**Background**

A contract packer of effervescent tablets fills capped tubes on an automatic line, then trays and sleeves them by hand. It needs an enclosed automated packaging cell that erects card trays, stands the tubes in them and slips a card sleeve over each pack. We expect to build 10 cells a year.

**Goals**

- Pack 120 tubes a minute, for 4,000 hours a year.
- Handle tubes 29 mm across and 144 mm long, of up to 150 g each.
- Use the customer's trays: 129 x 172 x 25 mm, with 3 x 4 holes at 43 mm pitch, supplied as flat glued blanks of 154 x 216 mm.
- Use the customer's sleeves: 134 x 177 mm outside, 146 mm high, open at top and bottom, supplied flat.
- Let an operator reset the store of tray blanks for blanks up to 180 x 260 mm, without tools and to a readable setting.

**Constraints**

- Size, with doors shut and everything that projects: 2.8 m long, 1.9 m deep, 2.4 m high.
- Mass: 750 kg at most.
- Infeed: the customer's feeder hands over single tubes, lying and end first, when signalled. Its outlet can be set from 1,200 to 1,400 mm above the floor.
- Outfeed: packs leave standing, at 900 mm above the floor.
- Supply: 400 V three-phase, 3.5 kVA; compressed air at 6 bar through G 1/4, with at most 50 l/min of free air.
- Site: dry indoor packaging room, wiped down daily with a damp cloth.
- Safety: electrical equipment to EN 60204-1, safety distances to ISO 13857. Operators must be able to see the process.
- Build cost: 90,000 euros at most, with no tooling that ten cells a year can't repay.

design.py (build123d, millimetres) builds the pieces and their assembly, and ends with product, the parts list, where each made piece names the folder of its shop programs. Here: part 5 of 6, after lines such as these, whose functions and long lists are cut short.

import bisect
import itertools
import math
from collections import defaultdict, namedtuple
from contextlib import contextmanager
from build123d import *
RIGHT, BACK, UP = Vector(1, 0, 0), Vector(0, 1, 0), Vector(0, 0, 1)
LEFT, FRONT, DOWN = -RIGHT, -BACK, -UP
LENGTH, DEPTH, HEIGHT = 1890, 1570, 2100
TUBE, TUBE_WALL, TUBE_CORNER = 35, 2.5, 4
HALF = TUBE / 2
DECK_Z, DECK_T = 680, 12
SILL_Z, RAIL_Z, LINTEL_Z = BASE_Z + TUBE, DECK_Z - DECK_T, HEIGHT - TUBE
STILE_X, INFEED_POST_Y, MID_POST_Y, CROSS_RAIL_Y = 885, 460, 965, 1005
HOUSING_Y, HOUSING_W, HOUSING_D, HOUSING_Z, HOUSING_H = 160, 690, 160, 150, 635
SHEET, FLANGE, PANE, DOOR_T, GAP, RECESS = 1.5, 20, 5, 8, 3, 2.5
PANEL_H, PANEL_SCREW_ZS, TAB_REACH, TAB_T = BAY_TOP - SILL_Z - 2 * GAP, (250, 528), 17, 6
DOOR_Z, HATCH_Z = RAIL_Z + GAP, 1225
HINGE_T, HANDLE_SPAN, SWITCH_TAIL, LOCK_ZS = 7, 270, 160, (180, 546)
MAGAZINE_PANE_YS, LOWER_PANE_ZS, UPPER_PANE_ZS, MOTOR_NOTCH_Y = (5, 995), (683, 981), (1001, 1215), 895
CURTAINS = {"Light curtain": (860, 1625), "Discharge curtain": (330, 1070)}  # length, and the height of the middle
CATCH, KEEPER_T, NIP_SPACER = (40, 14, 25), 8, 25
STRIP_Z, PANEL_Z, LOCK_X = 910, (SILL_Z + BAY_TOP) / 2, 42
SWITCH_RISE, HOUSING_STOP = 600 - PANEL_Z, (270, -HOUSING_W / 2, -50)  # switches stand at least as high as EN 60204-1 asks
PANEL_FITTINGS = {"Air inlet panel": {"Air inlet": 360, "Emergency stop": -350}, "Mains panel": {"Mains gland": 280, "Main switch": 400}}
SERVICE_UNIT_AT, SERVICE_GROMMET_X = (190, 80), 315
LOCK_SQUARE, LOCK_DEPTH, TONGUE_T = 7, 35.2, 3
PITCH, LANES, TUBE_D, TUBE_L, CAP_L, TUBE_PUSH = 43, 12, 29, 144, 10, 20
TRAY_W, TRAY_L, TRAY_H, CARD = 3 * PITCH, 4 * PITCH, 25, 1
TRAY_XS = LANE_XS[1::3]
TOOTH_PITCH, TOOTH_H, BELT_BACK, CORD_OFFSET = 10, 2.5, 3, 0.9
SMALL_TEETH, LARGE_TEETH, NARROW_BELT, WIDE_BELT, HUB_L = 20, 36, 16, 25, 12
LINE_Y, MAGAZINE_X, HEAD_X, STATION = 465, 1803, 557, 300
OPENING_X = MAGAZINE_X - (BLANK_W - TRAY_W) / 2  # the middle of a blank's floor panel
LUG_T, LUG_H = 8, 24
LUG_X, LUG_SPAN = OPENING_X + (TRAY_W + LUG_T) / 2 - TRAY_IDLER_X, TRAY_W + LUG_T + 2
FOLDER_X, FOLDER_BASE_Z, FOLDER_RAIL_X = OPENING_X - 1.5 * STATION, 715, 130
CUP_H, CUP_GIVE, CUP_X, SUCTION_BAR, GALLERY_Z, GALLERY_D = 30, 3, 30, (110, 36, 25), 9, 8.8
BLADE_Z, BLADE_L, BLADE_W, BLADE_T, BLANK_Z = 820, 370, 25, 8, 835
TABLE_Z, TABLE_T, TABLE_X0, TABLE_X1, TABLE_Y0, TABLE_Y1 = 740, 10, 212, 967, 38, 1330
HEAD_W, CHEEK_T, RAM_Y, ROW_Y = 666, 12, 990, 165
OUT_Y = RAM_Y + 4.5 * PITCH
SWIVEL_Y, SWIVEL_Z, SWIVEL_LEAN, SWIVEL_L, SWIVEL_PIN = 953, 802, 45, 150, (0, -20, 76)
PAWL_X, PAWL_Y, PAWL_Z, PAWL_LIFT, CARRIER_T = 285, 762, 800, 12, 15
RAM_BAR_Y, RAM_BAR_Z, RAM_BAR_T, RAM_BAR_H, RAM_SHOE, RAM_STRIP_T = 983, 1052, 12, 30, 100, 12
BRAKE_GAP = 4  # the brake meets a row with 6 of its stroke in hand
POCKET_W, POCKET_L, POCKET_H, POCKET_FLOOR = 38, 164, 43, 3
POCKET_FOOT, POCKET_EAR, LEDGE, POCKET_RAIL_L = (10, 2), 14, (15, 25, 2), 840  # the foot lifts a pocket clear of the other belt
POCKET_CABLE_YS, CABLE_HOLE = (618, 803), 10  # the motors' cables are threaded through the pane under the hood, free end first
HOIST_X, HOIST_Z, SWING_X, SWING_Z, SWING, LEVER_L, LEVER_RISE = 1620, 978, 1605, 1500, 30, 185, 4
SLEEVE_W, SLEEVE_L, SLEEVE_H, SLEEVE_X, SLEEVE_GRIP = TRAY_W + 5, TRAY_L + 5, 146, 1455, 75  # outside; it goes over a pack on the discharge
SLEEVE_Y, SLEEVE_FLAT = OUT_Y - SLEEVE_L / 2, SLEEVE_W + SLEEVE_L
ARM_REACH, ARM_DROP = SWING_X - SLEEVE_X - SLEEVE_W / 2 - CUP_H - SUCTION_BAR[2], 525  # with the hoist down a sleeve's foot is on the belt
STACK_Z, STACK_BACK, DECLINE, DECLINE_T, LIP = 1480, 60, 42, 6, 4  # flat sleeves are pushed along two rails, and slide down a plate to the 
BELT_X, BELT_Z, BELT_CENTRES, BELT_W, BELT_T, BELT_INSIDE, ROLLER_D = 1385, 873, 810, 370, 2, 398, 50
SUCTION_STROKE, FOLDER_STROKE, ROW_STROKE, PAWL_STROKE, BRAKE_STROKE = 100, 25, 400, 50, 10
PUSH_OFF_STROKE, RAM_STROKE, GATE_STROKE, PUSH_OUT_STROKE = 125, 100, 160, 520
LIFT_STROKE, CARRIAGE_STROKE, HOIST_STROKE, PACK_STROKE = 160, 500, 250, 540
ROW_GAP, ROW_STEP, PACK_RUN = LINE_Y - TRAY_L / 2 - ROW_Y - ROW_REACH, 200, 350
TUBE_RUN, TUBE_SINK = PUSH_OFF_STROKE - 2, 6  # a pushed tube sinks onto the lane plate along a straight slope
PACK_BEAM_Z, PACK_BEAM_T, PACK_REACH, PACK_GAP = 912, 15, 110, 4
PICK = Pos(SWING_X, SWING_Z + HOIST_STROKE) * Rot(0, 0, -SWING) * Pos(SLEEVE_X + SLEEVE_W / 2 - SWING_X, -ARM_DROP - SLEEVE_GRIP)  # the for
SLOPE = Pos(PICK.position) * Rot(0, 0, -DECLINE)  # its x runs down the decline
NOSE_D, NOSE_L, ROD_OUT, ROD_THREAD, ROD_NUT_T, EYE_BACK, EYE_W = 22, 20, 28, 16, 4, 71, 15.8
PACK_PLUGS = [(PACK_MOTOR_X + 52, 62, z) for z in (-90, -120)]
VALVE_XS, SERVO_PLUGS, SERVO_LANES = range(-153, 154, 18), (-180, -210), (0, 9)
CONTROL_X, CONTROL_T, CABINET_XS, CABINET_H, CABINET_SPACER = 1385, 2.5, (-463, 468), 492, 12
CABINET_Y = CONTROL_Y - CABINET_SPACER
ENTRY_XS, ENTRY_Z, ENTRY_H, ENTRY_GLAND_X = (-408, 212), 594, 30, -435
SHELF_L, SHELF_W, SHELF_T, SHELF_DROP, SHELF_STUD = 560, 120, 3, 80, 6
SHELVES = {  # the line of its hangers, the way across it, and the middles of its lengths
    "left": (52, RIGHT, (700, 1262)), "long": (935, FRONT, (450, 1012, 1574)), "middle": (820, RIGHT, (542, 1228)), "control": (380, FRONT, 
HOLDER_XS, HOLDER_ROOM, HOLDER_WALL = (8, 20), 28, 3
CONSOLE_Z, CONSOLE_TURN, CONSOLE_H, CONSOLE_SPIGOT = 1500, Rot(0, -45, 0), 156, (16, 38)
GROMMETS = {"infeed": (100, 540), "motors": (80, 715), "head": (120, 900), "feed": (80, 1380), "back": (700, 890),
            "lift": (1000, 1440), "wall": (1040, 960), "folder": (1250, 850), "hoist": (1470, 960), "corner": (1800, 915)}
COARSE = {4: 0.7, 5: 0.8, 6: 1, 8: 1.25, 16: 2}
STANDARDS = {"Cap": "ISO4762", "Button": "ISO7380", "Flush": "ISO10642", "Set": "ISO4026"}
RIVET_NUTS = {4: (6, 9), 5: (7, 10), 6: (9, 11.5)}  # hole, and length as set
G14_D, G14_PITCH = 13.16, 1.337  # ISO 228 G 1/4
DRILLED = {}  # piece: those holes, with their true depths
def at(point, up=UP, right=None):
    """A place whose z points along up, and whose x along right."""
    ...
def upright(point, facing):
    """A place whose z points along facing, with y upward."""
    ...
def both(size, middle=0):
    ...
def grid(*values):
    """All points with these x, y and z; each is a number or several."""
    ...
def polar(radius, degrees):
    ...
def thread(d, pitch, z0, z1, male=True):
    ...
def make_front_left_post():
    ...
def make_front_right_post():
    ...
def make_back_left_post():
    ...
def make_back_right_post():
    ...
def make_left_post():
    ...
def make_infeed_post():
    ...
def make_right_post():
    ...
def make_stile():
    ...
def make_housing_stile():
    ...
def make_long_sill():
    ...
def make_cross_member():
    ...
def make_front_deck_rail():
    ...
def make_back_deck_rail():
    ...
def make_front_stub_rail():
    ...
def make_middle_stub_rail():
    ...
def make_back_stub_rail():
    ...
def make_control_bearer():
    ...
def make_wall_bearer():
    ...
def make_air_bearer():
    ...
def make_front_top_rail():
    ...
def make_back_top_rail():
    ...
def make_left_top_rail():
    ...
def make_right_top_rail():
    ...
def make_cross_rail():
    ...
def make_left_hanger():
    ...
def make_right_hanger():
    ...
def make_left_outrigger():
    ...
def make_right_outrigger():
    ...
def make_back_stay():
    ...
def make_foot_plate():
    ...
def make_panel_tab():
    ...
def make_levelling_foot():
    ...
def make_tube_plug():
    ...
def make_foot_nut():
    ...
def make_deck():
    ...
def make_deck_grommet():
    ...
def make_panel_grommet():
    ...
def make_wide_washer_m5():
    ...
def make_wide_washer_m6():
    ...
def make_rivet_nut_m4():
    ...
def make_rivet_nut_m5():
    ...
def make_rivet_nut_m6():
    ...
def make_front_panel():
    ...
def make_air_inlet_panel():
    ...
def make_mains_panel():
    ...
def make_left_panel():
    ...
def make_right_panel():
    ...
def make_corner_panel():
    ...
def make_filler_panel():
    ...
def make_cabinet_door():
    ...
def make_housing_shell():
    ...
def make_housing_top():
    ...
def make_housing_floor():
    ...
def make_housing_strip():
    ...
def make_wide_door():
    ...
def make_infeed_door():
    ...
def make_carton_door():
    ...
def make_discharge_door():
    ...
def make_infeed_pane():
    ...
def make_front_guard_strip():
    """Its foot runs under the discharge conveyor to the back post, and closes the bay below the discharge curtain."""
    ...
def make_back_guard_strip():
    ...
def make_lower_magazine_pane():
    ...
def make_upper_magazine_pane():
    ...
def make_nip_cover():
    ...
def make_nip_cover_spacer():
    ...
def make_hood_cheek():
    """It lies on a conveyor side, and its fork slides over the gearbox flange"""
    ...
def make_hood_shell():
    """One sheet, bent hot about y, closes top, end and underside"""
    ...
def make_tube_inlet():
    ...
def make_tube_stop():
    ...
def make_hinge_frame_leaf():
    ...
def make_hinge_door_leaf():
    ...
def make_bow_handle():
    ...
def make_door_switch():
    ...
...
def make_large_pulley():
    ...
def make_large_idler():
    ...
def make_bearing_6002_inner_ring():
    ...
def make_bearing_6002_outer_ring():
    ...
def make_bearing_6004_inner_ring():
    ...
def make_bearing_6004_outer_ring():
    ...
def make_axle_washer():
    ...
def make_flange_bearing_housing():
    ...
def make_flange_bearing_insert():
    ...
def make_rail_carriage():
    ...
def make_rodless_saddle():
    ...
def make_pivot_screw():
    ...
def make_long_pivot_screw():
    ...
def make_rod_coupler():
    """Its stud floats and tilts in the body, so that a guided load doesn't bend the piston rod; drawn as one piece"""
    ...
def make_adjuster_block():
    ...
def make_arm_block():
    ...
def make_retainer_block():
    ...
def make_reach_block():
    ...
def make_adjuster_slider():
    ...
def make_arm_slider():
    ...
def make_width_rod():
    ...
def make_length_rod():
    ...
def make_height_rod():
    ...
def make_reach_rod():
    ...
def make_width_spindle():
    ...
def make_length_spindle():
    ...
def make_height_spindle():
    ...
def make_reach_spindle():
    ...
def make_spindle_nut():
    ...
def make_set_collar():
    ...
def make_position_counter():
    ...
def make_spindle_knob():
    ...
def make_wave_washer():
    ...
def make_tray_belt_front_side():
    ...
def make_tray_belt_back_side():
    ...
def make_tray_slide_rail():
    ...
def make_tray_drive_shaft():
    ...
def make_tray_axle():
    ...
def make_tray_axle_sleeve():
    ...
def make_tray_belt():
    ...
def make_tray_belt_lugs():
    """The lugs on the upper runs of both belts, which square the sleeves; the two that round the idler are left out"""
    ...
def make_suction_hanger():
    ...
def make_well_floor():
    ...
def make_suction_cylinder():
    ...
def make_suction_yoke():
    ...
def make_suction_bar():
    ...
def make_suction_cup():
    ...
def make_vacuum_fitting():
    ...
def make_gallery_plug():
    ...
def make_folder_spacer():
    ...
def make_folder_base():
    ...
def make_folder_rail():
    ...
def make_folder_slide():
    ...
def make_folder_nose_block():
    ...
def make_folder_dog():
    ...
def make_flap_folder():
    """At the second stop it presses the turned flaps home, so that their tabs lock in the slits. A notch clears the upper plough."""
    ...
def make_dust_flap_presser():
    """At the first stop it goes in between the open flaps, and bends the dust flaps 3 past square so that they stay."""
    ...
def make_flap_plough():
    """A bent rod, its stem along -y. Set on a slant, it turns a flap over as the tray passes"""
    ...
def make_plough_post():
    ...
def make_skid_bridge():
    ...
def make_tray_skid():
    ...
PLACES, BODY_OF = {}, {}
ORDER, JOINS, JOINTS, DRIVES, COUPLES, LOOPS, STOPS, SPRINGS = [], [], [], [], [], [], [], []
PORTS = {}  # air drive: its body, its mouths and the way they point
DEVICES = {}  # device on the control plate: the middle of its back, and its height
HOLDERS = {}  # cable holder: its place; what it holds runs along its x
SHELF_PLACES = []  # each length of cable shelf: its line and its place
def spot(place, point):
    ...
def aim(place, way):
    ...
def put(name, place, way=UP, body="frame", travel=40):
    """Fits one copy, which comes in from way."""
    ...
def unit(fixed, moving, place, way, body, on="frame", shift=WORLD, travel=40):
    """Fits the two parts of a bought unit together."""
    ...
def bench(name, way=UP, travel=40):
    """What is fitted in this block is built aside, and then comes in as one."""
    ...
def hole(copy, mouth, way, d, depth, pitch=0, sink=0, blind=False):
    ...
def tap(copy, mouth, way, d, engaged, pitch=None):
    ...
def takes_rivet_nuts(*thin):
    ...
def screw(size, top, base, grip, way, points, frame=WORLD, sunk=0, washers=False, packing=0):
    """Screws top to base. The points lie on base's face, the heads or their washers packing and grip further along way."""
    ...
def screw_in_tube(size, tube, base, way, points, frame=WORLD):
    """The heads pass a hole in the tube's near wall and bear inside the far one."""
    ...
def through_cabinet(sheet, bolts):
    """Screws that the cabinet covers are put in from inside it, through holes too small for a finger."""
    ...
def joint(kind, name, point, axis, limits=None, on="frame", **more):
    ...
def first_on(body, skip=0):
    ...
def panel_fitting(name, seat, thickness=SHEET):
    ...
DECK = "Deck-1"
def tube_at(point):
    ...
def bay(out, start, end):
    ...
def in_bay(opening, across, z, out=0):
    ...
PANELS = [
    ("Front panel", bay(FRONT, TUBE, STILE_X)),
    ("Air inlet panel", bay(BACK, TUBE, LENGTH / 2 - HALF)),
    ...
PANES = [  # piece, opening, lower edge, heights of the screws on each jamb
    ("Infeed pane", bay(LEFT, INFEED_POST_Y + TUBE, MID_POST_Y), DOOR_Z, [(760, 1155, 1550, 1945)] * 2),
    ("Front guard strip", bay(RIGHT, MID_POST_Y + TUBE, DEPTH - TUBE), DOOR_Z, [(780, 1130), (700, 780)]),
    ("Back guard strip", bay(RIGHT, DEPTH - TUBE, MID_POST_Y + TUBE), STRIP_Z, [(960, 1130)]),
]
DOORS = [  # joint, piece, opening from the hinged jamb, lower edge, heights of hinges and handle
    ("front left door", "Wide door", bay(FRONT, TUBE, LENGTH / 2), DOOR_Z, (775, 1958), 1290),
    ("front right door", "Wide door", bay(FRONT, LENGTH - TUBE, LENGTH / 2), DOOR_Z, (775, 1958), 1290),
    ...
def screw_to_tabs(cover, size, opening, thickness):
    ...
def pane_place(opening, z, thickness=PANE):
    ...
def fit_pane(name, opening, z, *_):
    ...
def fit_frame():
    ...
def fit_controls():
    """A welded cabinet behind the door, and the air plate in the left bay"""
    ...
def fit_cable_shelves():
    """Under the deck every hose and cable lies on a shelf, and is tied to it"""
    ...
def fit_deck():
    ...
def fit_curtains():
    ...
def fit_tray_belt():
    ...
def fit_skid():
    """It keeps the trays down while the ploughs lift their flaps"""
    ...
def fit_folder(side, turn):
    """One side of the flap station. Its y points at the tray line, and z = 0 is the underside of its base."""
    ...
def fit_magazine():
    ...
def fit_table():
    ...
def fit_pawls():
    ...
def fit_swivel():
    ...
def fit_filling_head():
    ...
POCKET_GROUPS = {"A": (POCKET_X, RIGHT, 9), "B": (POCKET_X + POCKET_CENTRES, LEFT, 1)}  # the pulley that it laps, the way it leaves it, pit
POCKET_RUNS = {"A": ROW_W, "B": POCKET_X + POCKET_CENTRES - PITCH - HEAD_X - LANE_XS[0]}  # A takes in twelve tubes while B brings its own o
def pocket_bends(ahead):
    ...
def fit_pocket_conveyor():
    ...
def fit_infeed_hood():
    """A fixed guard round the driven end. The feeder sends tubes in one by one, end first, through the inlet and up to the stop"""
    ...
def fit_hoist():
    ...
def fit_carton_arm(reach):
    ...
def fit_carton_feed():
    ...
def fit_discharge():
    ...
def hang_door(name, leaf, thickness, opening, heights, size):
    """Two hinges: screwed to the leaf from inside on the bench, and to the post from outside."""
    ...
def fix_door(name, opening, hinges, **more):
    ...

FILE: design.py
def fit_catch(opening):
    """A magnet holds a tall door's lower corner; a pull that frees it also opens the weaker switch at the top. Gives the keeper's place"""
    on_deck = opening.out != LEFT
    foot = in_bay(opening, opening.width - 130, DECK_Z if on_deck else RAIL_Z, -DOOR_T)
    seat = at(foot - opening.out * (KEEPER_T + CATCH[1] / 2), UP, opening.along)
    screw("Cap M4x35", put("Door catch", seat), DECK if on_deck else tube_at(spot(seat, (0, 0, -1))), CATCH[2], UP, grid(both(14), 0, 0), seat)
    return upright(foot + UP * 16, -opening.out)


def weld_earth_stud(panel, x, y):
    seat = PLACES[panel] * at((x, y, -SHEET), DOWN)
    JOINS.append([put("Panel earth stud", seat, aim(seat, UP), BODY_OF[panel]), panel, "weld"])


def fit_cabinet_door():
    """Its tongues are hooked behind the stile, and the hinges swung up to the post."""
    name, opening = "cabinet door", bay(FRONT, LENGTH - TUBE, STILE_X + TUBE)
    with bench(name, [RIGHT * 30, FRONT * 60]):
        leaf = put("Cabinet door", upright(in_bay(opening, opening.width / 2, PANEL_Z), FRONT), body=name)
        weld_earth_stud(leaf, opening.width / 2 - 60, -40)
        hinges = hang_door(name, leaf, SHEET, opening, PANEL_SCREW_ZS, "Button M5x8")
        for k, z in enumerate(LOCK_ZS, 1):
            lock, seat = f"lock {k}", upright(in_bay(opening, opening.width - LOCK_X, z), FRONT)
            housing, wing = unit("Lock housing", "Lock wing", seat, FRONT, lock, name)
            put("Panel nut", seat * Pos(0, 0, -SHEET - 5), BACK, name)
            end = seat * Pos(0, 0, -LOCK_DEPTH - TONGUE_T)
            put("Lock tongue", end, BACK, lock)
            tap(wing, spot(end, (0, 0, 0.5)), FRONT, 5, 12)
            put("Button screw M5x12", at(end.position, BACK), BACK, lock)
            joint("hinge", lock, end.position, BACK, [0, 90], name, holds_by=[housing, wing])  # by the lock's own detent
    ORDER[-1]["turn"] = {"at": in_bay(opening, opening.width, PANEL_Z), "axis": DOWN, "angle": 8}
    fix_door(name, opening, hinges, after={"lock 1": 90, "lock 2": 90})


def fit_housing():
    middle = HOUSING_Y + HOUSING_W / 2
    with bench("magazine housing", RIGHT, 200):
        shell = put("Housing shell", at((LENGTH + HOUSING_D, middle, HOUSING_Z + HOUSING_H / 2), RIGHT, UP))
        strips = [put("Housing strip", at((LENGTH, middle - way.Y * (HOUSING_W / 2 - SHEET), PANEL_Z), RIGHT, way), LEFT) for way in (BACK, FRONT)]
        lids = [put("Housing floor", Pos(LENGTH, middle, HOUSING_Z), DOWN), put("Housing top", Pos(LENGTH, middle, HOUSING_Z + HOUSING_H - SHEET))]
        JOINS.extend([copy, shell, "weld"] for copy in strips + lids)
        takes_rivet_nuts(*strips)
        panel_fitting("Emergency stop", PLACES[shell] * at(HOUSING_STOP, FRONT))  # between the magazine and the discharge belt
    for strip in strips:
        through_cabinet("Cabinet end-2", screw_in_tube("Cap M6x16", tube_at(spot(PLACES[strip], (HALF, 0, -1))), strip, DOWN, grid(HALF, both(200), 0), PLACES[strip]))


def fit_guards():
    for k, (name, opening) in enumerate(PANELS, 1):
        place = upright(in_bay(opening, opening.width / 2, PANEL_Z, -RECESS), opening.out)
        with bench(f"panel {k}", opening.out, 80):
            panel = put(name, place)
            if name == "Mains panel":
                weld_earth_stud(panel, 340, 150)
            for fitting, x in PANEL_FITTINGS.get(name, {}).items():
                panel_fitting(fitting, place * Pos(x, SWITCH_RISE))
            if name == "Air inlet panel":
                JOINS.append([put("Panel grommet", place * Pos(SERVICE_GROMMET_X, SWITCH_RISE), opening.out), panel, "snap"])
                seat = place * Pos(SERVICE_UNIT_AT)
                service = put("Service unit", seat, opening.out)
                tap(service, spot(seat, (-90, 0, 32)), aim(seat, RIGHT), G14_D, 10, G14_PITCH)
                screw("Button M5x12", panel, service, SHEET, DOWN, grid(both(60), both(15), 0), seat)
        screw_to_tabs(panel, "Button M6x10", opening, SHEET)

    console, post = upright((0, INFEED_POST_Y + HALF, CONSOLE_Z), LEFT), "Infeed post-1"  # at eye level, with a view into the cell
    for z, way in ((0, RIGHT), (-TUBE, LEFT)):
        hole(post, spot(console, (0, 0, z)), way, CONSOLE_SPIGOT[0] + 1, TUBE_WALL)
    screen, seat = put("Touch panel", console, LEFT), console * CONSOLE_TURN * at((0, CONSOLE_H / 2, 245), BACK)
    screw("Cap M5x16", screen, post, 4, UP, grid(0, both(90), 0), console)
    tap(screen, seat.position, DOWN, NOSE_D, 60, 1.5)
    put("Emergency stop", seat, travel=65)

    for pane in PANES[1:]:
        fit_pane(*pane)
    for name, piece, opening, sill, heights, handle_z in DOORS:
        across = opening.width - 95
        seat = at(in_bay(opening, across, LINTEL_Z, -DOOR_T - 18), DOWN, opening.along)
        screw("Cap M4x30", put("Door switch", seat, DOWN), tube_at(spot(seat, (0, 0, -1))), 20, UP, grid(both(24), 0, 0), seat)
        keeper = fit_catch(opening) if sill == DOOR_Z else None
        with bench(name, opening.out):
            leaf = put(piece, pane_place(opening, sill, DOOR_T), body=name)
            hinges = hang_door(name, leaf, DOOR_T, opening, heights, "Button M5x16")
            grip = at(in_bay(opening, opening.width - 60, handle_z), opening.out, UP)
            screw("Button M5x16", leaf, put("Bow handle", grip, opening.out, name), DOOR_T, DOWN, grid(both(HANDLE_SPAN / 2), 0, 0), grip, washers=True)
            target = upright(in_bay(opening, across, LINTEL_Z - 18, -DOOR_T), -opening.out)
            screw("Button M5x16", leaf, put("Switch target", target, -opening.out, name), DOOR_T, DOWN, grid(both(20), 0, 0), target, washers=True)
            if keeper:
                screw("Button M5x16", leaf, put("Catch keeper", keeper, -opening.out, name), DOOR_T, DOWN, [(0, 0, 0)], keeper, washers=True)
        fix_door(name, opening, hinges)


def lie(body, way, limits, goods, on="frame", path=None, **more):
    """Goods that only lie in the cell, and the way that they are pushed."""
    load(body, goods, path)
    joint("slide", body, goods[0][1].position, way, limits, on, loose=True, **more)


def load(body, goods, path=None):
    for name, place in goods:
        below = next(reversed(PLACES))
        copy = put(name, place, path or aim(place, UP), body, 30)
        if "stopper" in name.lower():
            JOINS.append([copy, below, "press"])


def tray_row(y):
    return [("Tray", Pos(HEAD_X + x, y, TABLE_Z)) for x in TRAY_XS]


def tube_row(place):
    return [("Tube row", place), ("Stopper row", place)]


def pack(x, z=TABLE_Z):
    return [("Tray", Pos(x, OUT_Y, z)), ("Pack tubes", Pos(x, OUT_Y, z + CARD)), ("Pack stoppers", Pos(x, OUT_Y, z + CARD))]


def load_table():
    """The trays as they lie in the middle of a cycle; pawls and head are set up over them."""
    standing = [copy for row in (1, 2) for copy in tube_row(Pos(HEAD_X, RAM_Y + row * PITCH, TABLE_Z + CARD))]
    lie("empty row", BACK, [0, ROW_STEP], tray_row(LINE_Y))
    lie("full row", RIGHT, [0, PUSH_OUT_STROKE], [copy for x in TRAY_XS for copy in pack(HEAD_X + x)], "tray lift")  # it lies on the table until it is pushed onto the lift
    load("rows at the ram", tray_row(OUT_Y - 2 * TRAY_L) + tray_row(OUT_Y - TRAY_L) + standing)
    cleared = {"full row": PUSH_OUT_STROKE, "pawls": PAWL_LIFT, "positioning sheet": GATE_STROKE}
    joint("slide", "rows at the ram", (HEAD_X, RAM_Y, TABLE_Z), BACK, [0, PITCH], lifts_off=True, after=cleared)  # they rest between the tray guides
    load("opened trays", [(name, Pos(OPENING_X - k * STATION, LINE_Y, TABLE_Z)) for k, name in enumerate(("Open tray", "Tray"), 1)])
    joint("slide", "opened trays", (FOLDER_X, LINE_Y, TABLE_Z), LEFT, [0, LUG_SPAN - LUG_T - TRAY_W], "tray lugs", lifts_off=True)  # they rest on the belts, between the lugs


def load_swivel():
    """The row that has just been stood up sticks in the mouths of its holes until the ram comes."""
    load("new tubes", tube_row(Pos(HEAD_X, RAM_Y, TABLE_Z + CARD + TUBE_PUSH)))
    gripping = first_on("rows at the ram", len(TRAY_XS))
    joint("slide", "new tubes", PLACES["Tube row-3"].position, UP, [-TUBE_PUSH, 0], "rows at the ram", comes_out=True, holds_by=["Tube row-3", gripping])


def load_belts():
    lie("pack", RIGHT, [0, PACK_RUN], pack(SLEEVE_X, TABLE_Z + LIFT_STROKE), after={"overhead lift": HOIST_STROKE})
    put("Blank stack", Pos(MAGAZINE_X, LINE_Y, BLANK_Z), [UP * 400, RIGHT * 500])
    stack = upright((0, SLEEVE_Y + SLEEVE_FLAT, 0), FRONT)
    uphill = aim(stack * SLOPE, LEFT)
    load("sleeve stack", [("Sleeve stack", stack * PICK)], [uphill * STACK_BACK, UP * 22, BACK * 500])
    joint("slide", "sleeve stack", PLACES["Sleeve stack-1"].position, uphill, [0, STACK_BACK], lifts_off=True)  # it rests between the fences, against the lips
    held = upright((0, OUT_Y, -HOIST_STROKE), FRONT) * PICK * at((-SLEEVE_W / 2, 0, 0), BACK, RIGHT)
    load("sleeve", [("Sleeve", held)], [aim(held, DOWN) * 120])
    ways, clear = {"slide": [0, HOIST_STROKE], "turn": [0, SWING]}, {"pack": PACK_RUN, "overhead lift": HOIST_STROKE, "sleeve.slide": HOIST_STROKE}
    joint("turn-slide", "sleeve", (SWING_X, OUT_Y, SWING_Z), UP, ways, "pack", about=FRONT, loose=True, after=clear)  # it goes with the cups, already opened, and then with its pack
    bed = PLACES[first_on("pocket B7")] * Pos(0, POCKET_FOOT[1] + POCKET_FLOOR + TUBE_D / 2, POCKET_L / 2 - 1 - TUBE_L)
    lie("lying tube", aim(bed, (0, *polar(1, TUBE_SINK - 90))), [0, TUBE_RUN], [("Lying tube", bed), ("Lying stopper", bed)], "pocket B7", [aim(bed, UP) * 200])


fit_frame()
fit_controls()
fit_deck()
fit_curtains()
fit_tray_belt()
fit_folder("front", 0)
fit_folder("back", 180)
fit_magazine()
fit_housing()
fit_table()
load_table()
fit_skid()
fit_pawls()
fit_swivel()
load_swivel()
fit_filling_head()
fit_pocket_conveyor()
fit_infeed_hood()
ARM_SEAT = fit_hoist()
fit_carton_feed()
fit_discharge()
fit_carton_arm(ARM_SEAT)
fit_cable_shelves()
load_belts()
fit_guards()
fit_cabinet_door()


# ---------------------------------------------------------------- Materials, finishes and bought units

AL, SS, SS303, POM, PC = "aluminium 6061-T6", "stainless steel 304", "stainless steel 303", "acetal (POM)", "PC"
PET = "PET"  # PETG sheet, which stays clear when it is bent hot
DC01, GALVANISED, BRONZE, AL5052 = "steel DC01", "galvanised steel DX51D", "phosphor bronze", "aluminium 5052-H32"
STEEL, ZINC, NATURAL, CLEAR = "stainless steel", "zinc steel", "aluminium", "clear"
WHITE, DECK_GREY, PALE_BLUE, BLUE_PAINT, DARK_PAINT = "#f2f2f8 paint", "#b0acac paint", "#c9d6f0 paint", "#12449c paint", "#34363a paint"
BLACK, DARK, GREY, CREAM, BLUE = "black plastic", "dark grey plastic", "grey plastic", "#f0eed2 plastic", "#2f52c4 plastic"
GREEN, YELLOW, ORANGE, RED, DARK_RED = "#10a018 plastic", "#e0d020 plastic", "#f0622a plastic", "#d02018 plastic", "#8c3030 plastic"
HOSE_GREY, LEAD_GREY, CABLE_BLACK, EARTH_GREEN = "#c8d0dc plastic", "#a4a6aa plastic", "black rubber", "#7ab428 plastic"
GOLD, CARD_BROWN = "#a09a28 paint", "#dcc0b0 paint"

SERVO = "servo gear motor 400 W, absolute encoder, right-angle gearbox 10:1, 11.4 N m and 300 rpm at its hollow shaft 15"
FEED_MOTOR = "worm gear motor 10:1, 0.09 kW, 1340 rpm, 400 V, with encoder, hollow shaft 15"
BELT_MOTOR = "worm gear motor 30:1, 0.18 kW, 1350 rpm, 400 V, with encoder, hollow shaft 15"
PACK_AXIS = "electric linear actuator, ball-guided toothed belt, stroke 540, servo motor 200 W with absolute encoder, gearbox 5:1, 200 N"
RODLESS = "guided rodless air cylinder, bore 25, cushioned, magnetic piston with end switches, 295 N at 6 bar"
ROW_RODLESS = "ball-guided rodless air cylinder, bore 25, long saddle for 45 N m of roll and 170 of yaw, magnetic piston with end switches, 295 N at 6 bar"
COMPACT = "compact air cylinder 20 x 10, outside thread M6, magnetic piston"
VANE = "pneumatic vane actuator 90 degrees, 1.25 N m at 6 bar, with end switches"
PROFILE_RAIL = "profile rail and carriage 15, standard, cut to length, 11.4 kN"
LEAD_SCREW = "lead screw Tr10 x 2 with nut, self-locking, ends machined"
FLANGE_UNIT = "oval flange bearing unit, bore 15, sealed"

LUG_BELT = "timing belt AT10, 16 wide, 2100 long, pin joint, with seven pairs of welded lugs"
POCKET_BELT = "timing belt AT10, 25 wide, 2400 long, pin joint, with twelve welded pockets"
FEED_BELT = "timing belt AT10, 16 wide, 1920 long, pin joint, welded cleat with inserts"
POLYURETHANE, RUBBER = {"material": "TPU", "flexible": True}, {"material": "rubber", "flexible": True}
HINGE = "polyamide hinge 50 x 48 with threaded inserts"
LOCK = "quarter-turn wing lock, M22 x 1.5"
NOSE_THREAD, PISTON_THREAD = thread(NOSE_D, 1.5, 0, NOSE_L), thread(8, 1.25, ROD_OUT - ROD_NUT_T, ROD_OUT + ROD_THREAD)


def round_name(stroke):
    return f"round air cylinder 20 x {stroke}, magnetic piston with end switches, 188 N at 6 bar"


def guided_name(stroke):
    return f"guided air cylinder 25 x {stroke}, magnetic piston with end switches, 295 N at 6 bar"


def rivet_nut_data(d):
    length = RIVET_NUTS[d][1]
    return f"blind rivet nut M{d}, reduced head, sheet 0.5-3, stainless", STEEL, d**3 / 80, thread(d, COARSE[d], d + 0.5 - length, -length, male=False)


def made(name, material, finish):
    return name, {"folder": name.lower().replace(" ", "_"), "material": material, "finish": finish}


def bought(name, sold_as, finish, grams=None, *threads, **more):
    tapped = [{"male": False, "d": h.d, "pitch": h.pitch, "from": h.at, "to": h.at + h.way * h.depth} for h in DRILLED.get(name, ()) if h.pitch]
    return name, {"bought": sold_as, "finish": finish, **({"grams": grams, "threads": [*threads, *tapped]} if grams else {}), **more}


def standard_screw(name):
    return bought(name, f"{STANDARDS[name.split()[0]]} {name.split()[2]}", STEEL)


def copies(name, piece):
    return [place * piece for copy, place in PLACES.items() if copy.rpartition("-")[0] == name]


# ---------------------------------------------------------------- Hoses and cables

CABLES = []
HOSE_D, LEAD_D, VACUUM_D, MOTOR_CABLE_D, SUPPLY_D, MAINS_D, BEND = 4, 4, 6, 8, 10, 12, 3.3
DECK_RUN_Z, SHELF_Z = 698, RAIL_Z - SHELF_DROP
WAYS = {**GROMMETS, "front gap": (985, 325)}
THREADED = defaultdict(list)  # holder, way through the deck, shelf or device: the diameters that it has taken


def X(value):
    return RIGHT, value


def Y(value):
    return BACK, value


def Z(value):
    return UP, value


def in_holder(name, d):
    """The points before and behind the next free place in a cable holder."""
    row, column = divmod(len(THREADED[name]), 3)
    THREADED[name].append(d)
    return [spot(HOLDERS[name], (sum(HOLDER_XS) / 2 + k * (BEND * d + 8), (column - 1) * (d + 0.5), 8 + d / 2 + (d + 0.5) * row)) for k in both(1)]


def trail(start, moves, beside=0, d=HOSE_D):
    """The corners of a run. A move is a point or a cable holder, or goes straight to an X, Y or Z."""
    corners = in_holder(start, d) if isinstance(start, str) else [Vector(start)]
    for move in moves:
        if isinstance(move, str):
            corners += in_holder(move, d)
        else:
            corners.append(Vector(move) if len(move) == 3 else corners[-1] + move[0] * (move[1] + beside - corners[-1].dot(move[0])))
    return corners


def rounded(d, corners, body="frame"):
    ways = [(after - before).normalized() for before, after in zip(corners, corners[1:])]
    through = [[body, corners[0], ways[0]]]
    for corner, before, after in zip(corners[1:], ways, ways[1:]):
        reach = max(d, BEND * d * math.tan(math.radians(before.get_angle(after)) / 2))
        through += [[body, corner - before * reach, before], [body, corner + after * reach, after]]
    return through + [[body, corners[-1], ways[-1]]]


def cable(d, finish, corners, loop=()):
    """loop: the points on a moving body that come first."""
    CABLES.append({"d": d, "finish": finish, "through": [*loop, *rounded(d, corners)]})


def under_deck(corners, way, d, goal, x):
    """Leads a run through the next free place in a way through the deck, and along the shelves to x on the one that is its goal."""
    layer, lane = divmod(len(THREADED[goal]), 16)
    THREADED[goal].append(d)
    z = SHELF_Z + 3 + 5 * (layer % 2) if d == LEAD_D else ENTRY_Z
    if way:
        place = Vector(WAYS[way]) + Vector(polar(0.66 * math.hypot(*[taken + 1 for taken in THREADED[way]], 0.7 * d), 137.5 * len(THREADED[way])))
        THREADED[way].append(d)
        corners = corners + [place + UP * corners[-1].Z]
    if abs(corners[-1].Z - z) > 2 * BEND * d:
        corners = corners + [Vector(corners[-1].X, corners[-1].Y, z)]

    def distance(shelf):
        point = spot(shelf[1].inverse(), corners[-1])
        return math.hypot(max(abs(point.X) - SHELF_L / 2, 0), point.Y - SHELF_W / 2)

    first, last = [list(SHELVES).index(name) for name in (min(SHELF_PLACES, key=distance)[0], goal)]
    passed = list(SHELVES.values())[min(first, last):max(first, last) + 1][::1 if first < last else -1]
    lanes = [X(line + 16 + 4.5 * lane) if across == RIGHT else Y(line - 16 - 4.5 * lane) for line, across, _ in passed]
    for move, least in [*[(move, SHELF_W / 2) for move in lanes], (X(x), 2.5 * BEND * d)]:
        start, end = trail((corners[-1].X, corners[-1].Y, z), [move])
        corners = corners + [end] * ((end - start).length > least)
    return corners


def to_device(device, d, finish, corners, way=None):
    """A cable to the upper terminals of a device, through the cabinet's entry strip."""
    middle, height = DEVICES[device]
    row, column = divmod(len(THREADED[device]), 5)
    THREADED[device].append(d)
    end = middle + Vector((column - 2) * (d + 2) + d, -25 - 12 * row, height / 2)
    corners = under_deck(corners, way, d, "control", end.X)
    cable(d, finish, corners + [Vector(end.X, end.Y, corners[-1].Z), end])


def to_air_plate(d, finish, corners, way, drop, loop=()):
    """A hose or lead that leaves the long shelf for the corners in drop."""
    corners = under_deck(corners, way, d, "long", drop[0].X)
    cable(d, finish, corners + [Vector(drop[0].X, drop[0].Y, corners[-1].Z), *drop], loop)


RAM_RUN = ["ram left", (245, RAM_BAR_Y - 35, 1275), X(185), "left cheek", Z(DECK_RUN_Z)]
RIGHT_RUN = ["right pawl", X(915), "right cheek", Y(880)]
FOLDER_RUN = [Y(265), X(1020)]
AIR_RUNS = [  # valve by valve: its cylinders, the run of their two hoses and switch lead, and their way through the deck
    {"Row cylinder-1": ([X(115)], "infeed")},
    {"Short cylinder-1": ([Z(860), "left pawl"], "infeed"), "Short cylinder-2": ([Z(860), *RIGHT_RUN], "wall")},
    {"Short cylinder-3": (["left pawl"], "infeed")},
    {"Push off cylinder-1": ([Z(990), Y(690), "left push-off", "left pawl"], "infeed"), "Push off cylinder-2": ([Z(990), Y(690), "right push-off", *RIGHT_RUN], "wall")},
    {"Long cylinder-1": ([X(478), Y(945), *RAM_RUN], "head"), "Long cylinder-2": ([X(736), Y(945), "ram right", *RAM_RUN], "head")},
    {"Sheet cylinder-1": ([X(607), Z(1345), Y(945), *RAM_RUN], "head")},
    {"Push out cylinder-1": ([Y(1265)], "back")},
    {"Lift cylinder-1": ([X(975)], None)},
    {"Brake cylinder-1": ([Z(810), X(975), Z(DECK_RUN_Z)], "wall")},
    {"Hoist cylinder-1": ([X(1675), Z(1120), X(1720), "hoist", Z(DECK_RUN_Z)], "hoist")},
    {"Long cylinder-3": ([Z(DECK_RUN_Z)], "corner")},
    {"Tucker actuator-3": ([Y(770), Z(DECK_RUN_Z)], "hoist")},
    {"Folder cylinder-2": ([X(1285)], "folder")},
    {"Tucker actuator-4": ([Y(770), Z(DECK_RUN_Z)], "folder")},
    {"Suction cylinder-1": ([X(1640)], None)},
    {"Folder cylinder-1": ([X(1420), *FOLDER_RUN], "front gap")},
    {"Tucker actuator-2": ([Y(150), Z(DECK_RUN_Z), *FOLDER_RUN], "front gap")},
    {"Tucker actuator-1": ([Y(150), Z(DECK_RUN_Z), *FOLDER_RUN], "front gap")},
]
HOSE_LOOPS = {"Short cylinder-3": "swivel", "Long cylinder-3": "right post"}  # cylinder that moves: the holder at which its loops end
HOSE_BOWS = {"Short cylinder-3": [(0, 0)], "Long cylinder-3": [(0, 0), (150, 40)]}  # how its loops leave it: out from the port, and to the front


def lay_air():
    valves = PLACES["Valve terminal-1"]
    for x, runs in zip(VALVE_XS, AIR_RUNS):
        for cylinder, (moves, way) in runs.items():
            body, mouths, out = PORTS[cylinder]
            for k, (mouth, finish) in enumerate(zip(mouths, (HOSE_GREY, LEAD_GREY, HOSE_GREY))):
                corners = trail(HOSE_LOOPS.get(cylinder, mouth), moves, (HOSE_D + 0.5) * k)
                loop = [[body, mouth + out * reach + FRONT * bow, out] for reach, bow in HOSE_BOWS.get(cylinder, ())]
                to_air_plate(HOSE_D, finish, corners, way, [spot(valves, (x, 50, 34 - 12 * k))], loop)

    inlet, outlet, feed = PLACES["Air inlet-1"], spot(PLACES["Service unit-1"], (90, 0, 32)), spot(valves, (-175, 0, 25))
    cable(SUPPLY_D, HOSE_GREY, trail(outlet, [X(inlet.position.X)]) + [spot(inlet, (0, 0, z)) for z in (60, 10)])
    to_air_plate(SUPPLY_D, HOSE_GREY, trail(spot(inlet, (0, 0, -18)), [Y(1440)]), None, [feed + LEFT * 65, feed])
    along_arm = [tuple(spot(ARM_SEAT, point)) for point in (*grid(-ARM_REACH - GALLERY_Z, (-ARM_DROP, 40 - ARM_DROP), 95), (0, 170 - ARM_DROP, 10), (0, -150, 10), (50, -150, 10))]
    cups = [([X(1715)], "suction hose", [], None), (along_arm, "arm hose", ["wall edge", X(1800), Y(1005), Z(DECK_RUN_Z + 10)], "corner")]
    for k, (carried, holder, moves, way) in enumerate(cups, 1):
        fitting, ejector = f"Vacuum fitting-{k}", PLACES[f"Vacuum ejector-{k}"]
        port, loop = spot(ejector, (0, 20, 68)), rounded(VACUUM_D, trail(spot(PLACES[fitting], (0, 0, 16)), carried), BODY_OF[fitting])
        before, *corners = trail(holder, moves, d=VACUUM_D)
        tie = before if moves else (before + corners[0]) / 2  # the low loop stays under the trays
        to_air_plate(VACUUM_D, HOSE_GREY, [tie, *corners], way, [port + FRONT * 40, port], loop)
        for d, finish, depth in ((VACUUM_D, HOSE_GREY, 34), (LEAD_D, LEAD_GREY, 16)):
            cable(d, finish, trail(spot(ejector, (0, 40, depth)), [Z(PANEL_Z - 50)]))


def lay_mains():
    terminals, entry = PLACES["Terminal row-1"], PLACES["Mains gland-1"].position
    line, load = [spot(PLACES["Main switch-1"], (x, 0, -60)) for x in both(6)]
    cable(MAINS_D, CABLE_BLACK, trail(spot(PLACES["Mains gland-2"], (0, 0, 26)), [Y(1460), X(line.X), Y(line.Y)]))
    end = spot(terminals, (-120, -28, 25))
    floor_z = PANEL_Z - CABINET_H / 2 + MAINS_D / 2 + 1
    on_shelf = [Y(1470), (918, 1390, entry.Z), Y(400), (entry.X, 310, entry.Z)]
    cable(MAINS_D, CABLE_BLACK, trail(load, [*on_shelf, Y(CABINET_Y - 90), Z(floor_z), (end.X, end.Y, floor_z), Z(end.Z)]))

    left, right = [spot(terminals, (x, -10, 30)) for x in both(150)]
    cable(LEAD_D, EARTH_GREEN, trail(spot(PLACES["Earth stud-1"], (0, 0, 12)), [Y(CABINET_Y - 35), Z(end.Z)]))
    frame = trail(spot(PLACES["Earth stud-2"], (0, 0, 12)), [Y(320), Z(ENTRY_Z)])
    panel = under_deck(trail(spot(PLACES["Panel earth stud-1"], (0, 0, 12)), [Y(1480)]), None, LEAD_D, "control", CONTROL_X)
    for k, corners in enumerate((frame, panel)):
        cable(LEAD_D, EARTH_GREEN, corners[:-1] + trail(corners[-1], [Y(left.Y - 5 * k), Z(left.Z), X(left.X)]))
    strap = [["cabinet door", spot(PLACES["Panel earth stud-2"], (0, 0, 12)), BACK]]
    cable(LEAD_D, EARTH_GREEN, trail((1835, 90, right.Z), [Y(right.Y), X(right.X)]), strap)


def lay_motor_cables():
    servos = [([spot(PLACES[f"Servo motor-{k}"], (0, y, 10)) for y in SERVO_PLUGS], moves, way) for k, (moves, way) in enumerate([
        ([Y(325), X(1640)], None), *[([Y(y), X(60), Z(720)], "motors") for y in POCKET_CABLE_YS]], 1)]
    servos.append(([spot(PLACES["Pack axis-1"], plug) for plug in PACK_PLUGS], [], "lift"))
    for k, (plugs, moves, way) in enumerate(servos, 1):
        for beside, plug, finish in zip(SERVO_LANES, plugs, (CABLE_BLACK, LEAD_GREY)):
            to_device(f"Servo drive-{k}", MOTOR_CABLE_D, finish, trail(plug, moves, beside), way)
    for beside, d, finish in ((0, MOTOR_CABLE_D, CABLE_BLACK), (15, LEAD_D, LEAD_GREY)):  # motor and encoder
        to_device("Inverter-1", d, finish, trail(spot(PLACES["Feed gear motor-1"], (35 - beside, -165, 145)), [Z(720)]), "feed")
        to_device("Inverter-2", d, finish, trail(spot(PLACES["Discharge gear motor-1"], (-80, beside - 145, 165)), [X(1870)]), "corner")


DOWN_LEFT_POST, DOWN_RIGHT_POST = ["left post", Z(DECK_RUN_Z)], ["right post", Z(DECK_RUN_Z)]
SIDE_GUIDE_RUN = ["side guide 3", X(165), (45, MID_POST_Y + HALF, 1610), *DOWN_LEFT_POST]
LEAD_ENDS = {"Door switch": (-SWITCH_TAIL, 0, 10), "Emergency stop": (0, 0, -60), "Photocell": (62, 0, 6), "Flat photocell": (62, 0, 6),
             **{name: (0, -length / 2, 7) for name, (length, _) in CURTAINS.items()}}
LEADS = {  # device: what is wired to it, with the lead's run and its way through the deck. Along a tube of the frame a lead is tied to the tube.
    "Safety relay-1": {
        "Door switch-1": ([X(45), Y(MID_POST_Y + HALF), *DOWN_LEFT_POST], "head"),
        "Door switch-2": ([X(1845), Y(MID_POST_Y + HALF), *DOWN_RIGHT_POST], "corner"),
        "Door switch-3": ([Y(1060), (1845, MID_POST_Y + HALF, 2055), *DOWN_RIGHT_POST], "corner"),
        "Door switch-4": ([X(1230), (1280, 1544, 2045), X(1845), Y(MID_POST_Y + HALF), *DOWN_RIGHT_POST], "corner"),
        "Door switch-5": ([X(45), Y(MID_POST_Y + HALF), *DOWN_LEFT_POST], "head"),
        "Door switch-6": ([Y(1060), (45, MID_POST_Y + HALF, 2055), *DOWN_LEFT_POST], "head"),
        "Door switch-7": ([Y(320), (45, 380, 2055), Y(MID_POST_Y + HALF), *DOWN_LEFT_POST], "head"),
        "Light curtain-1": ([Z(DECK_RUN_Z), X(1740), *FOLDER_RUN], "front gap"),
        "Light curtain-2": ([Z(DECK_RUN_Z)], "corner"),
        "Discharge curtain-1": ([Z(DECK_RUN_Z), X(1810)], "corner"),
        "Discharge curtain-2": ([Z(DECK_RUN_Z), Y(1440)], "lift"),
        "Emergency stop-1": ([Y(760), Z(ENTRY_Z), X(1820)], None),
        "Emergency stop-2": ([Y(1470)], None),
    },
    "Controller-1": {
        "Photocell-1": ([Y(MOTOR_NOTCH_Y), Z(710), X(1870)], "corner"),
        "Photocell-2": ([X(400), Z(860), "left pawl"], "infeed"),
        "Photocell-3": ([Z(DECK_RUN_Z)], "infeed"),
        "Photocell-4": ([X(1130), Y(995)], "wall"),
        "Photocell-5": ([X(1405), Y(995)], "hoist"),
        "Flat photocell-1": ([Z(862), (848, 700, 862), *RIGHT_RUN], "wall"),
        "Flat photocell-2": ([Z(1610), *SIDE_GUIDE_RUN], "head"),
        "Flat photocell-3": ([Z(1610), "side guide 1", "side guide 2", *SIDE_GUIDE_RUN], "head"),
        "Flat photocell-4": ([Z(1380), *DOWN_LEFT_POST], "head"),
        "Flat photocell-5": ([X(1170), Y(995), Z(DECK_RUN_Z)], "wall"),
        "Flat photocell-6": ([X(1725), Y(1005), Z(DECK_RUN_Z)], "corner"),
        "Flat photocell-7": ([X(1825), Y(1005), Z(DECK_RUN_Z)], "corner"),
    },
}


def lay_leads():
    through_panel = PLACES["Panel grommet-1"].position
    for k, (device, leads) in enumerate(LEADS.items()):
        for copy, (moves, way) in leads.items():
            to_device(device, LEAD_D, LEAD_GREY, trail(spot(PLACES[copy], LEAD_ENDS[copy.rpartition("-")[0]]), moves), way)
        console = spot(PLACES["Touch panel-1"], (0, 6 * k - 3, -CONSOLE_SPIGOT[1]))  # its stop button and reset key; its screen
        to_device(device, LEAD_D, LEAD_GREY, trail(console, [X(58), Z(DECK_RUN_Z)], 5 * k), "infeed")
        service = spot(PLACES["Service unit-1"], ((45, 60, 32), (75, 25, 32))[k])  # its dump valve; its pressure switch
        to_device(device, LEAD_D, LEAD_GREY, trail(service, [Z(through_panel.Z - 2), X(through_panel.X - 2), Y(1480)], 4 * k))
    to_device("Controller-1", 6, LEAD_GREY, trail(spot(PLACES["Valve terminal-1"], (175, 0, 25)), [X(780), Y(690)]))


def wire_cabinet():
    wiring = list(itertools.pairwise(["Terminal row-1", "Circuit breaker-1", "Contactor-1", "Contactor-2", "Circuit breaker-2"]))
    wiring += [*itertools.pairwise(["Terminal row-1", "Circuit breaker-3", "Power supply-1", "Fuse block-1", "Controller-1"]), ("Fuse block-1", "Safety relay-1")]
    drives = [device for device in DEVICES if device.startswith(("Servo", "Inverter"))]
    wiring += [("Safety relay-1", device) for device in ("Contactor-1", "Contactor-2", "Controller-1")]
    wiring += [("Contactor-2" if device.startswith("Servo") else "Circuit breaker-2", device) for device in drives]
    wiring += [("Terminal row-1", device) for device in drives + ["Power supply-1"]]  # neutral and earth
    wiring += itertools.pairwise(drives + ["Controller-1"])
    wiring += [("Safety relay-1", device) for device in drives]  # both channels of safe torque off
    for k, pair in enumerate(wiring):  # through the slots of the duct
        duct = spot(PLACES["Wiring duct-1"], (0, 5 * (k % 3 - 1), 20 + 5 * (k % 4)))
        ends = [Vector(duct.X + 20 * round((middle.X - duct.X) / 20), duct.Y, middle.Z - math.copysign(height / 2, middle.Z - duct.Z)) for middle, height in map(DEVICES.get, pair)]
        near = abs(ends[1].X - ends[0].X) < 30
        cable(LEAD_D, CABLE_BLACK, trail(ends[1], [Z(ends[0].Z)] if near else [Z(duct.Z), X(ends[0].X), Z(ends[0].Z)]))


lay_air()
lay_mains()
lay_motor_cables()
lay_leads()
wire_cabinet()


# ---------------------------------------------------------------- One working cycle

def there_and_back(stroke, out, arrive, leave, home):
    return [(out, 0), (arrive, stroke), (leave, stroke), (home, 0)]


CYCLE_TIME, BEAT = 6, 0.25  # one row of twelve: 120 tubes a minute
SIDES = ("front", "back")
BELT_RUN = [(3, 0), (CYCLE_TIME, PACK_RUN)]  # the last pack of a row leaves
SLEEVING = {"slide": there_and_back(HOIST_STROKE, 0, 0.75, 1, 2), "turn": [(0, 0), (0.75, SWING)]}
TIMING = {  # joint: (second, value), with steady moves between
    "suction bar": there_and_back(SUCTION_STROKE - CUP_GIVE, 0, 0.5, 0.75, 1.25),
    **{f"{side} folder": there_and_back(FOLDER_STROKE, 0.25, 0.75, 1, 1.5) for side in SIDES},  # while the belt stands
    "tray belt": [(1.75, 0), (3.5, -360 * STATION / (SMALL_TEETH * TOOTH_PITCH))],
    **{f"{side} tucker {k}": there_and_back(90, 2.25, 2.75, 2.75, 3.25) for side in SIDES for k in (1, 2)},
    "row pusher": [(0, 0), (0.25, ROW_GAP), (1, ROW_GAP + ROW_STEP), (1.5, ROW_GAP + ROW_STEP), (2.5, 0)],
    "empty row": [(0.25, 0), (1, ROW_STEP)],
    "pocket belt A": [(0, 0), (CYCLE_TIME, POCKET_RUNS["A"])],
    "pocket belt B": [(0, 0), (4.5, POCKET_RUNS["B"])],
    "ram": [(0, 0), (0.5, RAM_STROKE - TUBE_PUSH), (0.75, RAM_STROKE), (1.25, 0)],
    "new tubes": [(0.5, 0), (0.75, -TUBE_PUSH)],
    "tray brake": [(second, BRAKE_GAP * on) for second, on in ((0, 0), (0.25, 1), (2.5, 1), (2.75, 0), (3.75, 0), (4, 1))],
    "positioning sheet": there_and_back(GATE_STROKE, 2.25, 2.75, 3.75, 4.25),
    "pawl bar": [(2.75, 0), (3, PAWL_STROKE - PITCH), (3.75, PAWL_STROKE), (5, 0)],
    "rows at the ram": [(3, 0), (3.75, PITCH)],
    "pawls": there_and_back(PAWL_LIFT, 3.75, 4, 5, 5.25),  # the card lifts them on their way back, and their weight drops them
    "swivel plate": [(4, 0), (4.5, -SWIVEL_LEAN)],
    "tube push-off": [(5, 0), (6, PUSH_OFF_STROKE)],
    "lying tube": [(5, 0), (6, TUBE_RUN)],
    "tray push-out": there_and_back(PUSH_OUT_STROKE, 0, 1.5, 1.5, 3),
    "tray lift": [(1.75, 0), (2.5, LIFT_STROKE)],
    "pack pusher": [(0, 0), (1.5, -PACK_STROKE), (2.5, -PACK_STROKE), (2.75, PACK_GAP - PACK_STROKE)],  # back from the last pack of a row, and up to the next row
    "full row": [(0, 0), (1.5, PUSH_OUT_STROKE)],
    "pack": BELT_RUN,
    "discharge belt": [(second, math.degrees(run / (ROLLER_D / 2 + BELT_T / 2))) for second, run in BELT_RUN],
    "overhead lift": SLEEVING["slide"] + [(2.25, 0), (3, HOIST_STROKE)],
    "carton arm": SLEEVING["turn"] + [(4, SWING), (5, 0)],  # back to the next sleeve
    **{f"sleeve.{move}": chart for move, chart in SLEEVING.items()},
    "carton feed": there_and_back(-360 * CARRIAGE_STROKE / (SMALL_TEETH * TOOTH_PITCH), 3, 4.5, 4.5, 6),  # back for a refill
}


def state_at(second):
    state = {}
    for name, chart in TIMING.items():
        state[name] = sum((end - start) * min(max((second - early) / (late - early), 0), 1) for (early, start), (late, end) in zip(chart, chart[1:]) if late > early)
    for group, (_, _, pitches) in POCKET_GROUPS.items():
        bends = zip(pocket_bends(pitches * PITCH + state[f"pocket belt {group}"]), pocket_bends(pitches * PITCH))
        state.update({f"pocket {group}{k}": now - drawn for k, (now, drawn) in enumerate(bends, 2)})
    return state


SHOW = [{"move": state_at(BEAT * k), "seconds": BEAT, "steady": True} for k in range(1, round(CYCLE_TIME / BEAT) + 1)]


if __name__ == "__main__":
    assembly = Compound(children=[
        *copies("Front left post", make_front_left_post()),  # Front left post
        *copies("Front right post", make_front_right_post()),  # Front right post
        *copies("Back left post", make_back_left_post()),  # Back left post
        *copies("Back right post", make_back_right_post()),  # Back right post
        *copies("Left post", make_left_post()),  # Left post
        *copies("Infeed post", make_infeed_post()),  # Infeed post
        *copies("Right post", make_right_post()),  # Right post
        *copies("Stile", make_stile()),  # Stile
        *copies("Housing stile", make_housing_stile()),  # Housing stile
        *copies("Long sill", make_long_sill()),  # Long sill
        *copies("Cross member", make_cross_member()),  # Cross member
        *copies("Front deck rail", make_front_deck_rail()),  # Front deck rail
        *copies("Back deck rail", make_back_deck_rail()),  # Back deck rail
        *copies("Front stub rail", make_front_stub_rail()),  # Front stub rail
        *copies("Middle stub rail", make_middle_stub_rail()),  # Middle stub rail
        *copies("Back stub rail", make_back_stub_rail()),  # Back stub rail
        *copies("Control bearer", make_control_bearer()),  # Control bearer
        *copies("Wall bearer", make_wall_bearer()),  # Wall bearer
        *copies("Air bearer", make_air_bearer()),  # Air bearer
        *copies("Front top rail", make_front_top_rail()),  # Front top rail
        *copies("Back top rail", make_back_top_rail()),  # Back top rail
        *copies("Left top rail", make_left_top_rail()),  # Left top rail
        *copies("Right top rail", make_right_top_rail()),  # Right top rail
        *copies("Cross rail", make_cross_rail()),  # Cross rail
        *copies("Left hanger", make_left_hanger()),  # Left hanger
        *copies("Right hanger", make_right_hanger()),  # Right hanger
        *copies("Left outrigger", make_left_outrigger()),  # Left outrigger
        *copies("Right outrigger", make_right_outrigger()),  # Right outrigger
        *copies("Back stay", make_back_stay()),  # Back stay
        *copies("Foot plate", make_foot_plate()),  # Foot plate
        *copies("Panel tab", make_panel_tab()),  # Panel tab
        *copies("Levelling foot", make_levelling_foot()),  # Levelling foot
        *copies("Tube plug", make_tube_plug()),  # Tube plug
        *copies("Foot nut", make_foot_nut()),  # Foot nut
        *copies("Deck", make_deck()),  # Deck
        *copies("Deck grommet", make_deck_grommet()),  # Deck grommet
        *copies("Panel grommet", make_panel_grommet()),  # Panel grommet
        *copies("Wide washer M5", make_wide_washer_m5()),  # Wide washer M5
        *copies("Wide washer M6", make_wide_washer_m6()),  # Wide washer M6
        *copies("Rivet nut M4", make_rivet_nut_m4()),  # Rivet nut M4
        *copies("Rivet nut M5", make_rivet_nut_m5()),  # Rivet nut M5
        *copies("Rivet nut M6", make_rivet_nut_m6()),  # Rivet nut M6
        *copies("Front panel", make_front_panel()),  # Front panel
        *copies("Air inlet panel", make_air_inlet_panel()),  # Air inlet panel
        *copies("Mains panel", make_mains_panel()),  # Mains panel
        *copies("Left panel", make_left_panel()),  # Left panel
        *copies("Right panel", make_right_panel()),  # Right panel
        *copies("Corner panel", make_corner_panel()),  # Corner panel
        *copies("Filler panel", make_filler_panel()),  # Filler panel
        *copies("Cabinet door", make_cabinet_door()),  # Cabinet door
        *copies("Housing shell", make_housing_shell()),  # Housing shell
        *copies("Housing top", make_housing_top()),  # Housing top
        *copies("Housing floor", make_housing_floor()),  # Housing floor
        *copies("Housing strip", make_housing_strip()),  # Housing strip
        *copies("Wide door", make_wide_door()),  # Wide door
        *copies("Infeed door", make_infeed_door()),  # Infeed door
        *copies("Carton door", make_carton_door()),  # Carton door
        *copies("Discharge door", make_discharge_door()),  # Discharge door
        *copies("Infeed pane", make_infeed_pane()),  # Infeed pane
        *copies("Front guard strip", make_front_guard_strip()),  # Front guard strip
        *copies("Back guard strip", make_back_guard_strip()),  # Back guard strip
        *copies("Lower magazine pane", make_lower_magazine_pane()),  # Lower magazine pane
        *copies("Upper magazine pane", make_upper_magazine_pane()),  # Upper magazine pane
        *copies("Nip cover", make_nip_cover()),  # Nip cover
        *copies("Nip cover spacer", make_nip_cover_spacer()),  # Nip cover spacer
        *copies("Hood cheek", make_hood_cheek()),  # Hood cheek
        *copies("Hood shell", make_hood_shell()),  # Hood shell
        *copies("Tube inlet", make_tube_inlet()),  # Tube inlet
        *copies("Tube stop", make_tube_stop()),  # Tube stop
        *copies("Hinge frame leaf", make_hinge_frame_leaf()),  # Hinge frame leaf
        *copies("Hinge door leaf", make_hinge_door_leaf()),  # Hinge door leaf
        *copies("Bow handle", make_bow_handle()),  # Bow handle
        *copies("Door switch", make_door_switch()),  # Door switch
        *copies("Switch target", make_switch_target()),  # Switch target
        *copies("Door catch", make_door_catch()),  # Door catch
        *copies("Catch keeper", make_catch_keeper()),  # Catch keeper
        *copies("Lock housing", make_lock_housing()),  # Lock housing
        *copies("Lock wing", make_lock_wing()),  # Lock wing
        *copies("Lock tongue", make_lock_tongue()),  # Lock tongue
        *copies("Panel nut", make_panel_nut()),  # Panel nut
        *copies("Light curtain", make_light_curtain()),  # Light curtain
        *copies("Discharge curtain", make_discharge_curtain()),  # Discharge curtain
        *copies("Control plate", make_control_plate()),  # Control plate
        *copies("Cabinet roof", make_cabinet_roof()),  # Cabinet roof
        *copies("Cabinet floor", make_cabinet_floor()),  # Cabinet floor
        *copies("Cabinet end", make_cabinet_end()),  # Cabinet end
        *copies("Cabinet spacer", make_cabinet_spacer()),  # Cabinet spacer
        *copies("Cable entry strip", make_cable_entry_strip()),  # Cable entry strip
        *copies("Cable shelf", make_cable_shelf()),  # Cable shelf
        *copies("Shelf hanger", make_shelf_hanger()),  # Shelf hanger
        *copies("Cable holder", make_cable_holder()),  # Cable holder
        *copies("Air plate", make_air_plate()),  # Air plate
        *copies("Servo drive", make_servo_drive()),  # Servo drive
        *copies("Inverter", make_inverter()),  # Inverter
        *copies("Top hat rail", make_top_hat_rail()),  # Top hat rail
        *copies("Power supply", make_power_supply()),  # Power supply
        *copies("Controller", make_controller()),  # Controller
        *copies("Safety relay", make_safety_relay()),  # Safety relay
        *copies("Fuse block", make_fuse_block()),  # Fuse block
        *copies("Circuit breaker", make_circuit_breaker()),  # Circuit breaker
        *copies("Contactor", make_contactor()),  # Contactor
        *copies("Terminal row", make_terminal_row()),  # Terminal row
        *copies("Earth stud", make_earth_stud()),  # Earth stud
        *copies("Panel earth stud", make_panel_earth_stud()),  # Panel earth stud
        *copies("Wiring duct", make_wiring_duct()),  # Wiring duct
        *copies("Valve terminal", make_valve_terminal()),  # Valve terminal
        *copies("Service unit", make_service_unit()),  # Service unit
        *copies("Vacuum ejector", make_vacuum_ejector()),  # Vacuum ejector
        *copies("Main switch", make_main_switch()),  # Main switch
        *copies("Emergency stop", make_emergency_stop()),  # Emergency stop
        *copies("Mains gland", make_mains_gland()),  # Mains gland
        *copies("Air inlet", make_air_inlet()),  # Air inlet
        *copies("Touch panel", make_touch_panel()),  # Touch panel
        *copies("Photocell", make_photocell()),  # Photocell
        *copies("Flat photocell", make_flat_photocell()),  # Flat photocell
        *copies("Angle gearbox", make_angle_gearbox()),  # Angle gearbox
        *copies("Servo motor", make_servo_motor()),  # Servo motor
        *copies("Gearbox hollow shaft", make_gearbox_hollow_shaft()),  # Gearbox hollow shaft
        *copies("Feed gear motor", make_feed_gear_motor()),  # Feed gear motor
        *copies("Feed hollow shaft", make_feed_hollow_shaft()),  # Feed hollow shaft
        *copies("Discharge gear motor", make_discharge_gear_motor()),  # Discharge gear motor
        *copies("Discharge hollow shaft", make_discharge_hollow_shaft()),  # Discharge hollow shaft
        *copies("Parallel key", make_parallel_key()),  # Parallel key
        *copies("Small pulley", make_small_pulley()),  # Small pulley
        *copies("Small idler", make_small_idler()),  # Small idler
        *copies("Large pulley", make_large_pulley()),  # Large pulley
        *copies("Large idler", make_large_idler()),  # Large idler
        *copies("Bearing 6002 inner ring", make_bearing_6002_inner_ring()),  # Bearing 6002 inner ring
        *copies("Bearing 6002 outer ring", make_bearing_6002_outer_ring()),  # Bearing 6002 outer ring
        *copies("Bearing 6004 inner ring", make_bearing_6004_inner_ring()),  # Bearing 6004 inner ring
        *copies("Bearing 6004 outer ring", make_bearing_6004_outer_ring()),  # Bearing 6004 outer ring
        *copies("Axle washer", make_axle_washer()),  # Axle washer
        *copies("Flange bearing housing", make_flange_bearing_housing()),  # Flange bearing housing
        *copies("Flange bearing insert", make_flange_bearing_insert()),  # Flange bearing insert
        *copies("Rail carriage", make_rail_carriage()),  # Rail carriage
        *copies("Rodless saddle", make_rodless_saddle()),  # Rodless saddle
        *copies("Pivot screw", make_pivot_screw()),  # Pivot screw
        *copies("Long pivot screw", make_long_pivot_screw()),  # Long pivot screw
        *copies("Rod coupler", make_rod_coupler()),  # Rod coupler
        *copies("Adjuster block", make_adjuster_block()),  # Adjuster block
        *copies("Arm block", make_arm_block()),  # Arm block
        *copies("Retainer block", make_retainer_block()),  # Retainer block
        *copies("Reach block", make_reach_block()),  # Reach block
        *copies("Adjuster slider", make_adjuster_slider()),  # Adjuster slider
        *copies("Arm slider", make_arm_slider()),  # Arm slider
        *copies("Width rod", make_width_rod()),  # Width rod
        *copies("Length rod", make_length_rod()),  # Length rod
        *copies("Height rod", make_height_rod()),  # Height rod
        *copies("Reach rod", make_reach_rod()),  # Reach rod
        *copies("Width spindle", make_width_spindle()),  # Width spindle
        *copies("Length spindle", make_length_spindle()),  # Length spindle
        *copies("Height spindle", make_height_spindle()),  # Height spindle
        *copies("Reach spindle", make_reach_spindle()),  # Reach spindle
        *copies("Spindle nut", make_spindle_nut()),  # Spindle nut
        *copies("Wave washer", make_wave_washer()),  # Wave washer
        *copies("Set collar", make_set_collar()),  # Set collar
        *copies("Position counter", make_position_counter()),  # Position counter
        *copies("Spindle knob", make_spindle_knob()),  # Spindle knob
        *copies("Tray belt front side", make_tray_belt_front_side()),  # Tray belt front side
        *copies("Tray belt back side", make_tray_belt_back_side()),  # Tray belt back side
        *copies("Tray slide rail", make_tray_slide_rail()),  # Tray slide rail
        *copies("Tray drive shaft", make_tray_drive_shaft()),  # Tray drive shaft
        *copies("Tray axle", make_tray_axle()),  # Tray axle
        *copies("Tray axle sleeve", make_tray_axle_sleeve()),  # Tray axle sleeve
        *copies("Tray belt", make_tray_belt()),  # Tray belt
        *copies("Tray belt lugs", make_tray_belt_lugs()),  # Tray belt lugs
        *copies("Suction hanger", make_suction_hanger()),  # Suction hanger
        *copies("Well floor", make_well_floor()),  # Well floor
        *copies("Suction cylinder", make_suction_cylinder()),  # Suction cylinder
        *copies("Suction yoke", make_suction_yoke()),  # Suction yoke

        *copies("Suction bar", make_suction_bar()),  # Suction bar
        *copies("Suction cup", make_suction_cup()),  # Suction cup
        *copies("Vacuum fitting", make_vacuum_fitting()),  # Vacuum fitting
        *copies("Gallery plug", make_gallery_plug()),  # Gallery plug
        *copies("Folder spacer", make_folder_spacer()),  # Folder spacer
        *copies("Folder base", make_folder_base()),  # Folder base
        *copies("Folder rail", make_folder_rail()),  # Folder rail
        *copies("Folder slide", make_folder_slide()),  # Folder slide
        *copies("Folder nose block", make_folder_nose_block()),  # Folder nose block
        *copies("Folder dog", make_folder_dog()),  # Folder dog
        *copies("Flap folder", make_flap_folder()),  # Flap folder
        *copies("Dust flap presser", make_dust_flap_presser()),  # Dust flap presser
        *copies("Flap plough", make_flap_plough()),  # Flap plough
        *copies("Plough post", make_plough_post()),  # Plough post
        *copies("Skid bridge", make_skid_bridge()),  # Skid bridge
        *copies("Tray skid", make_tray_skid()),  # Tray skid
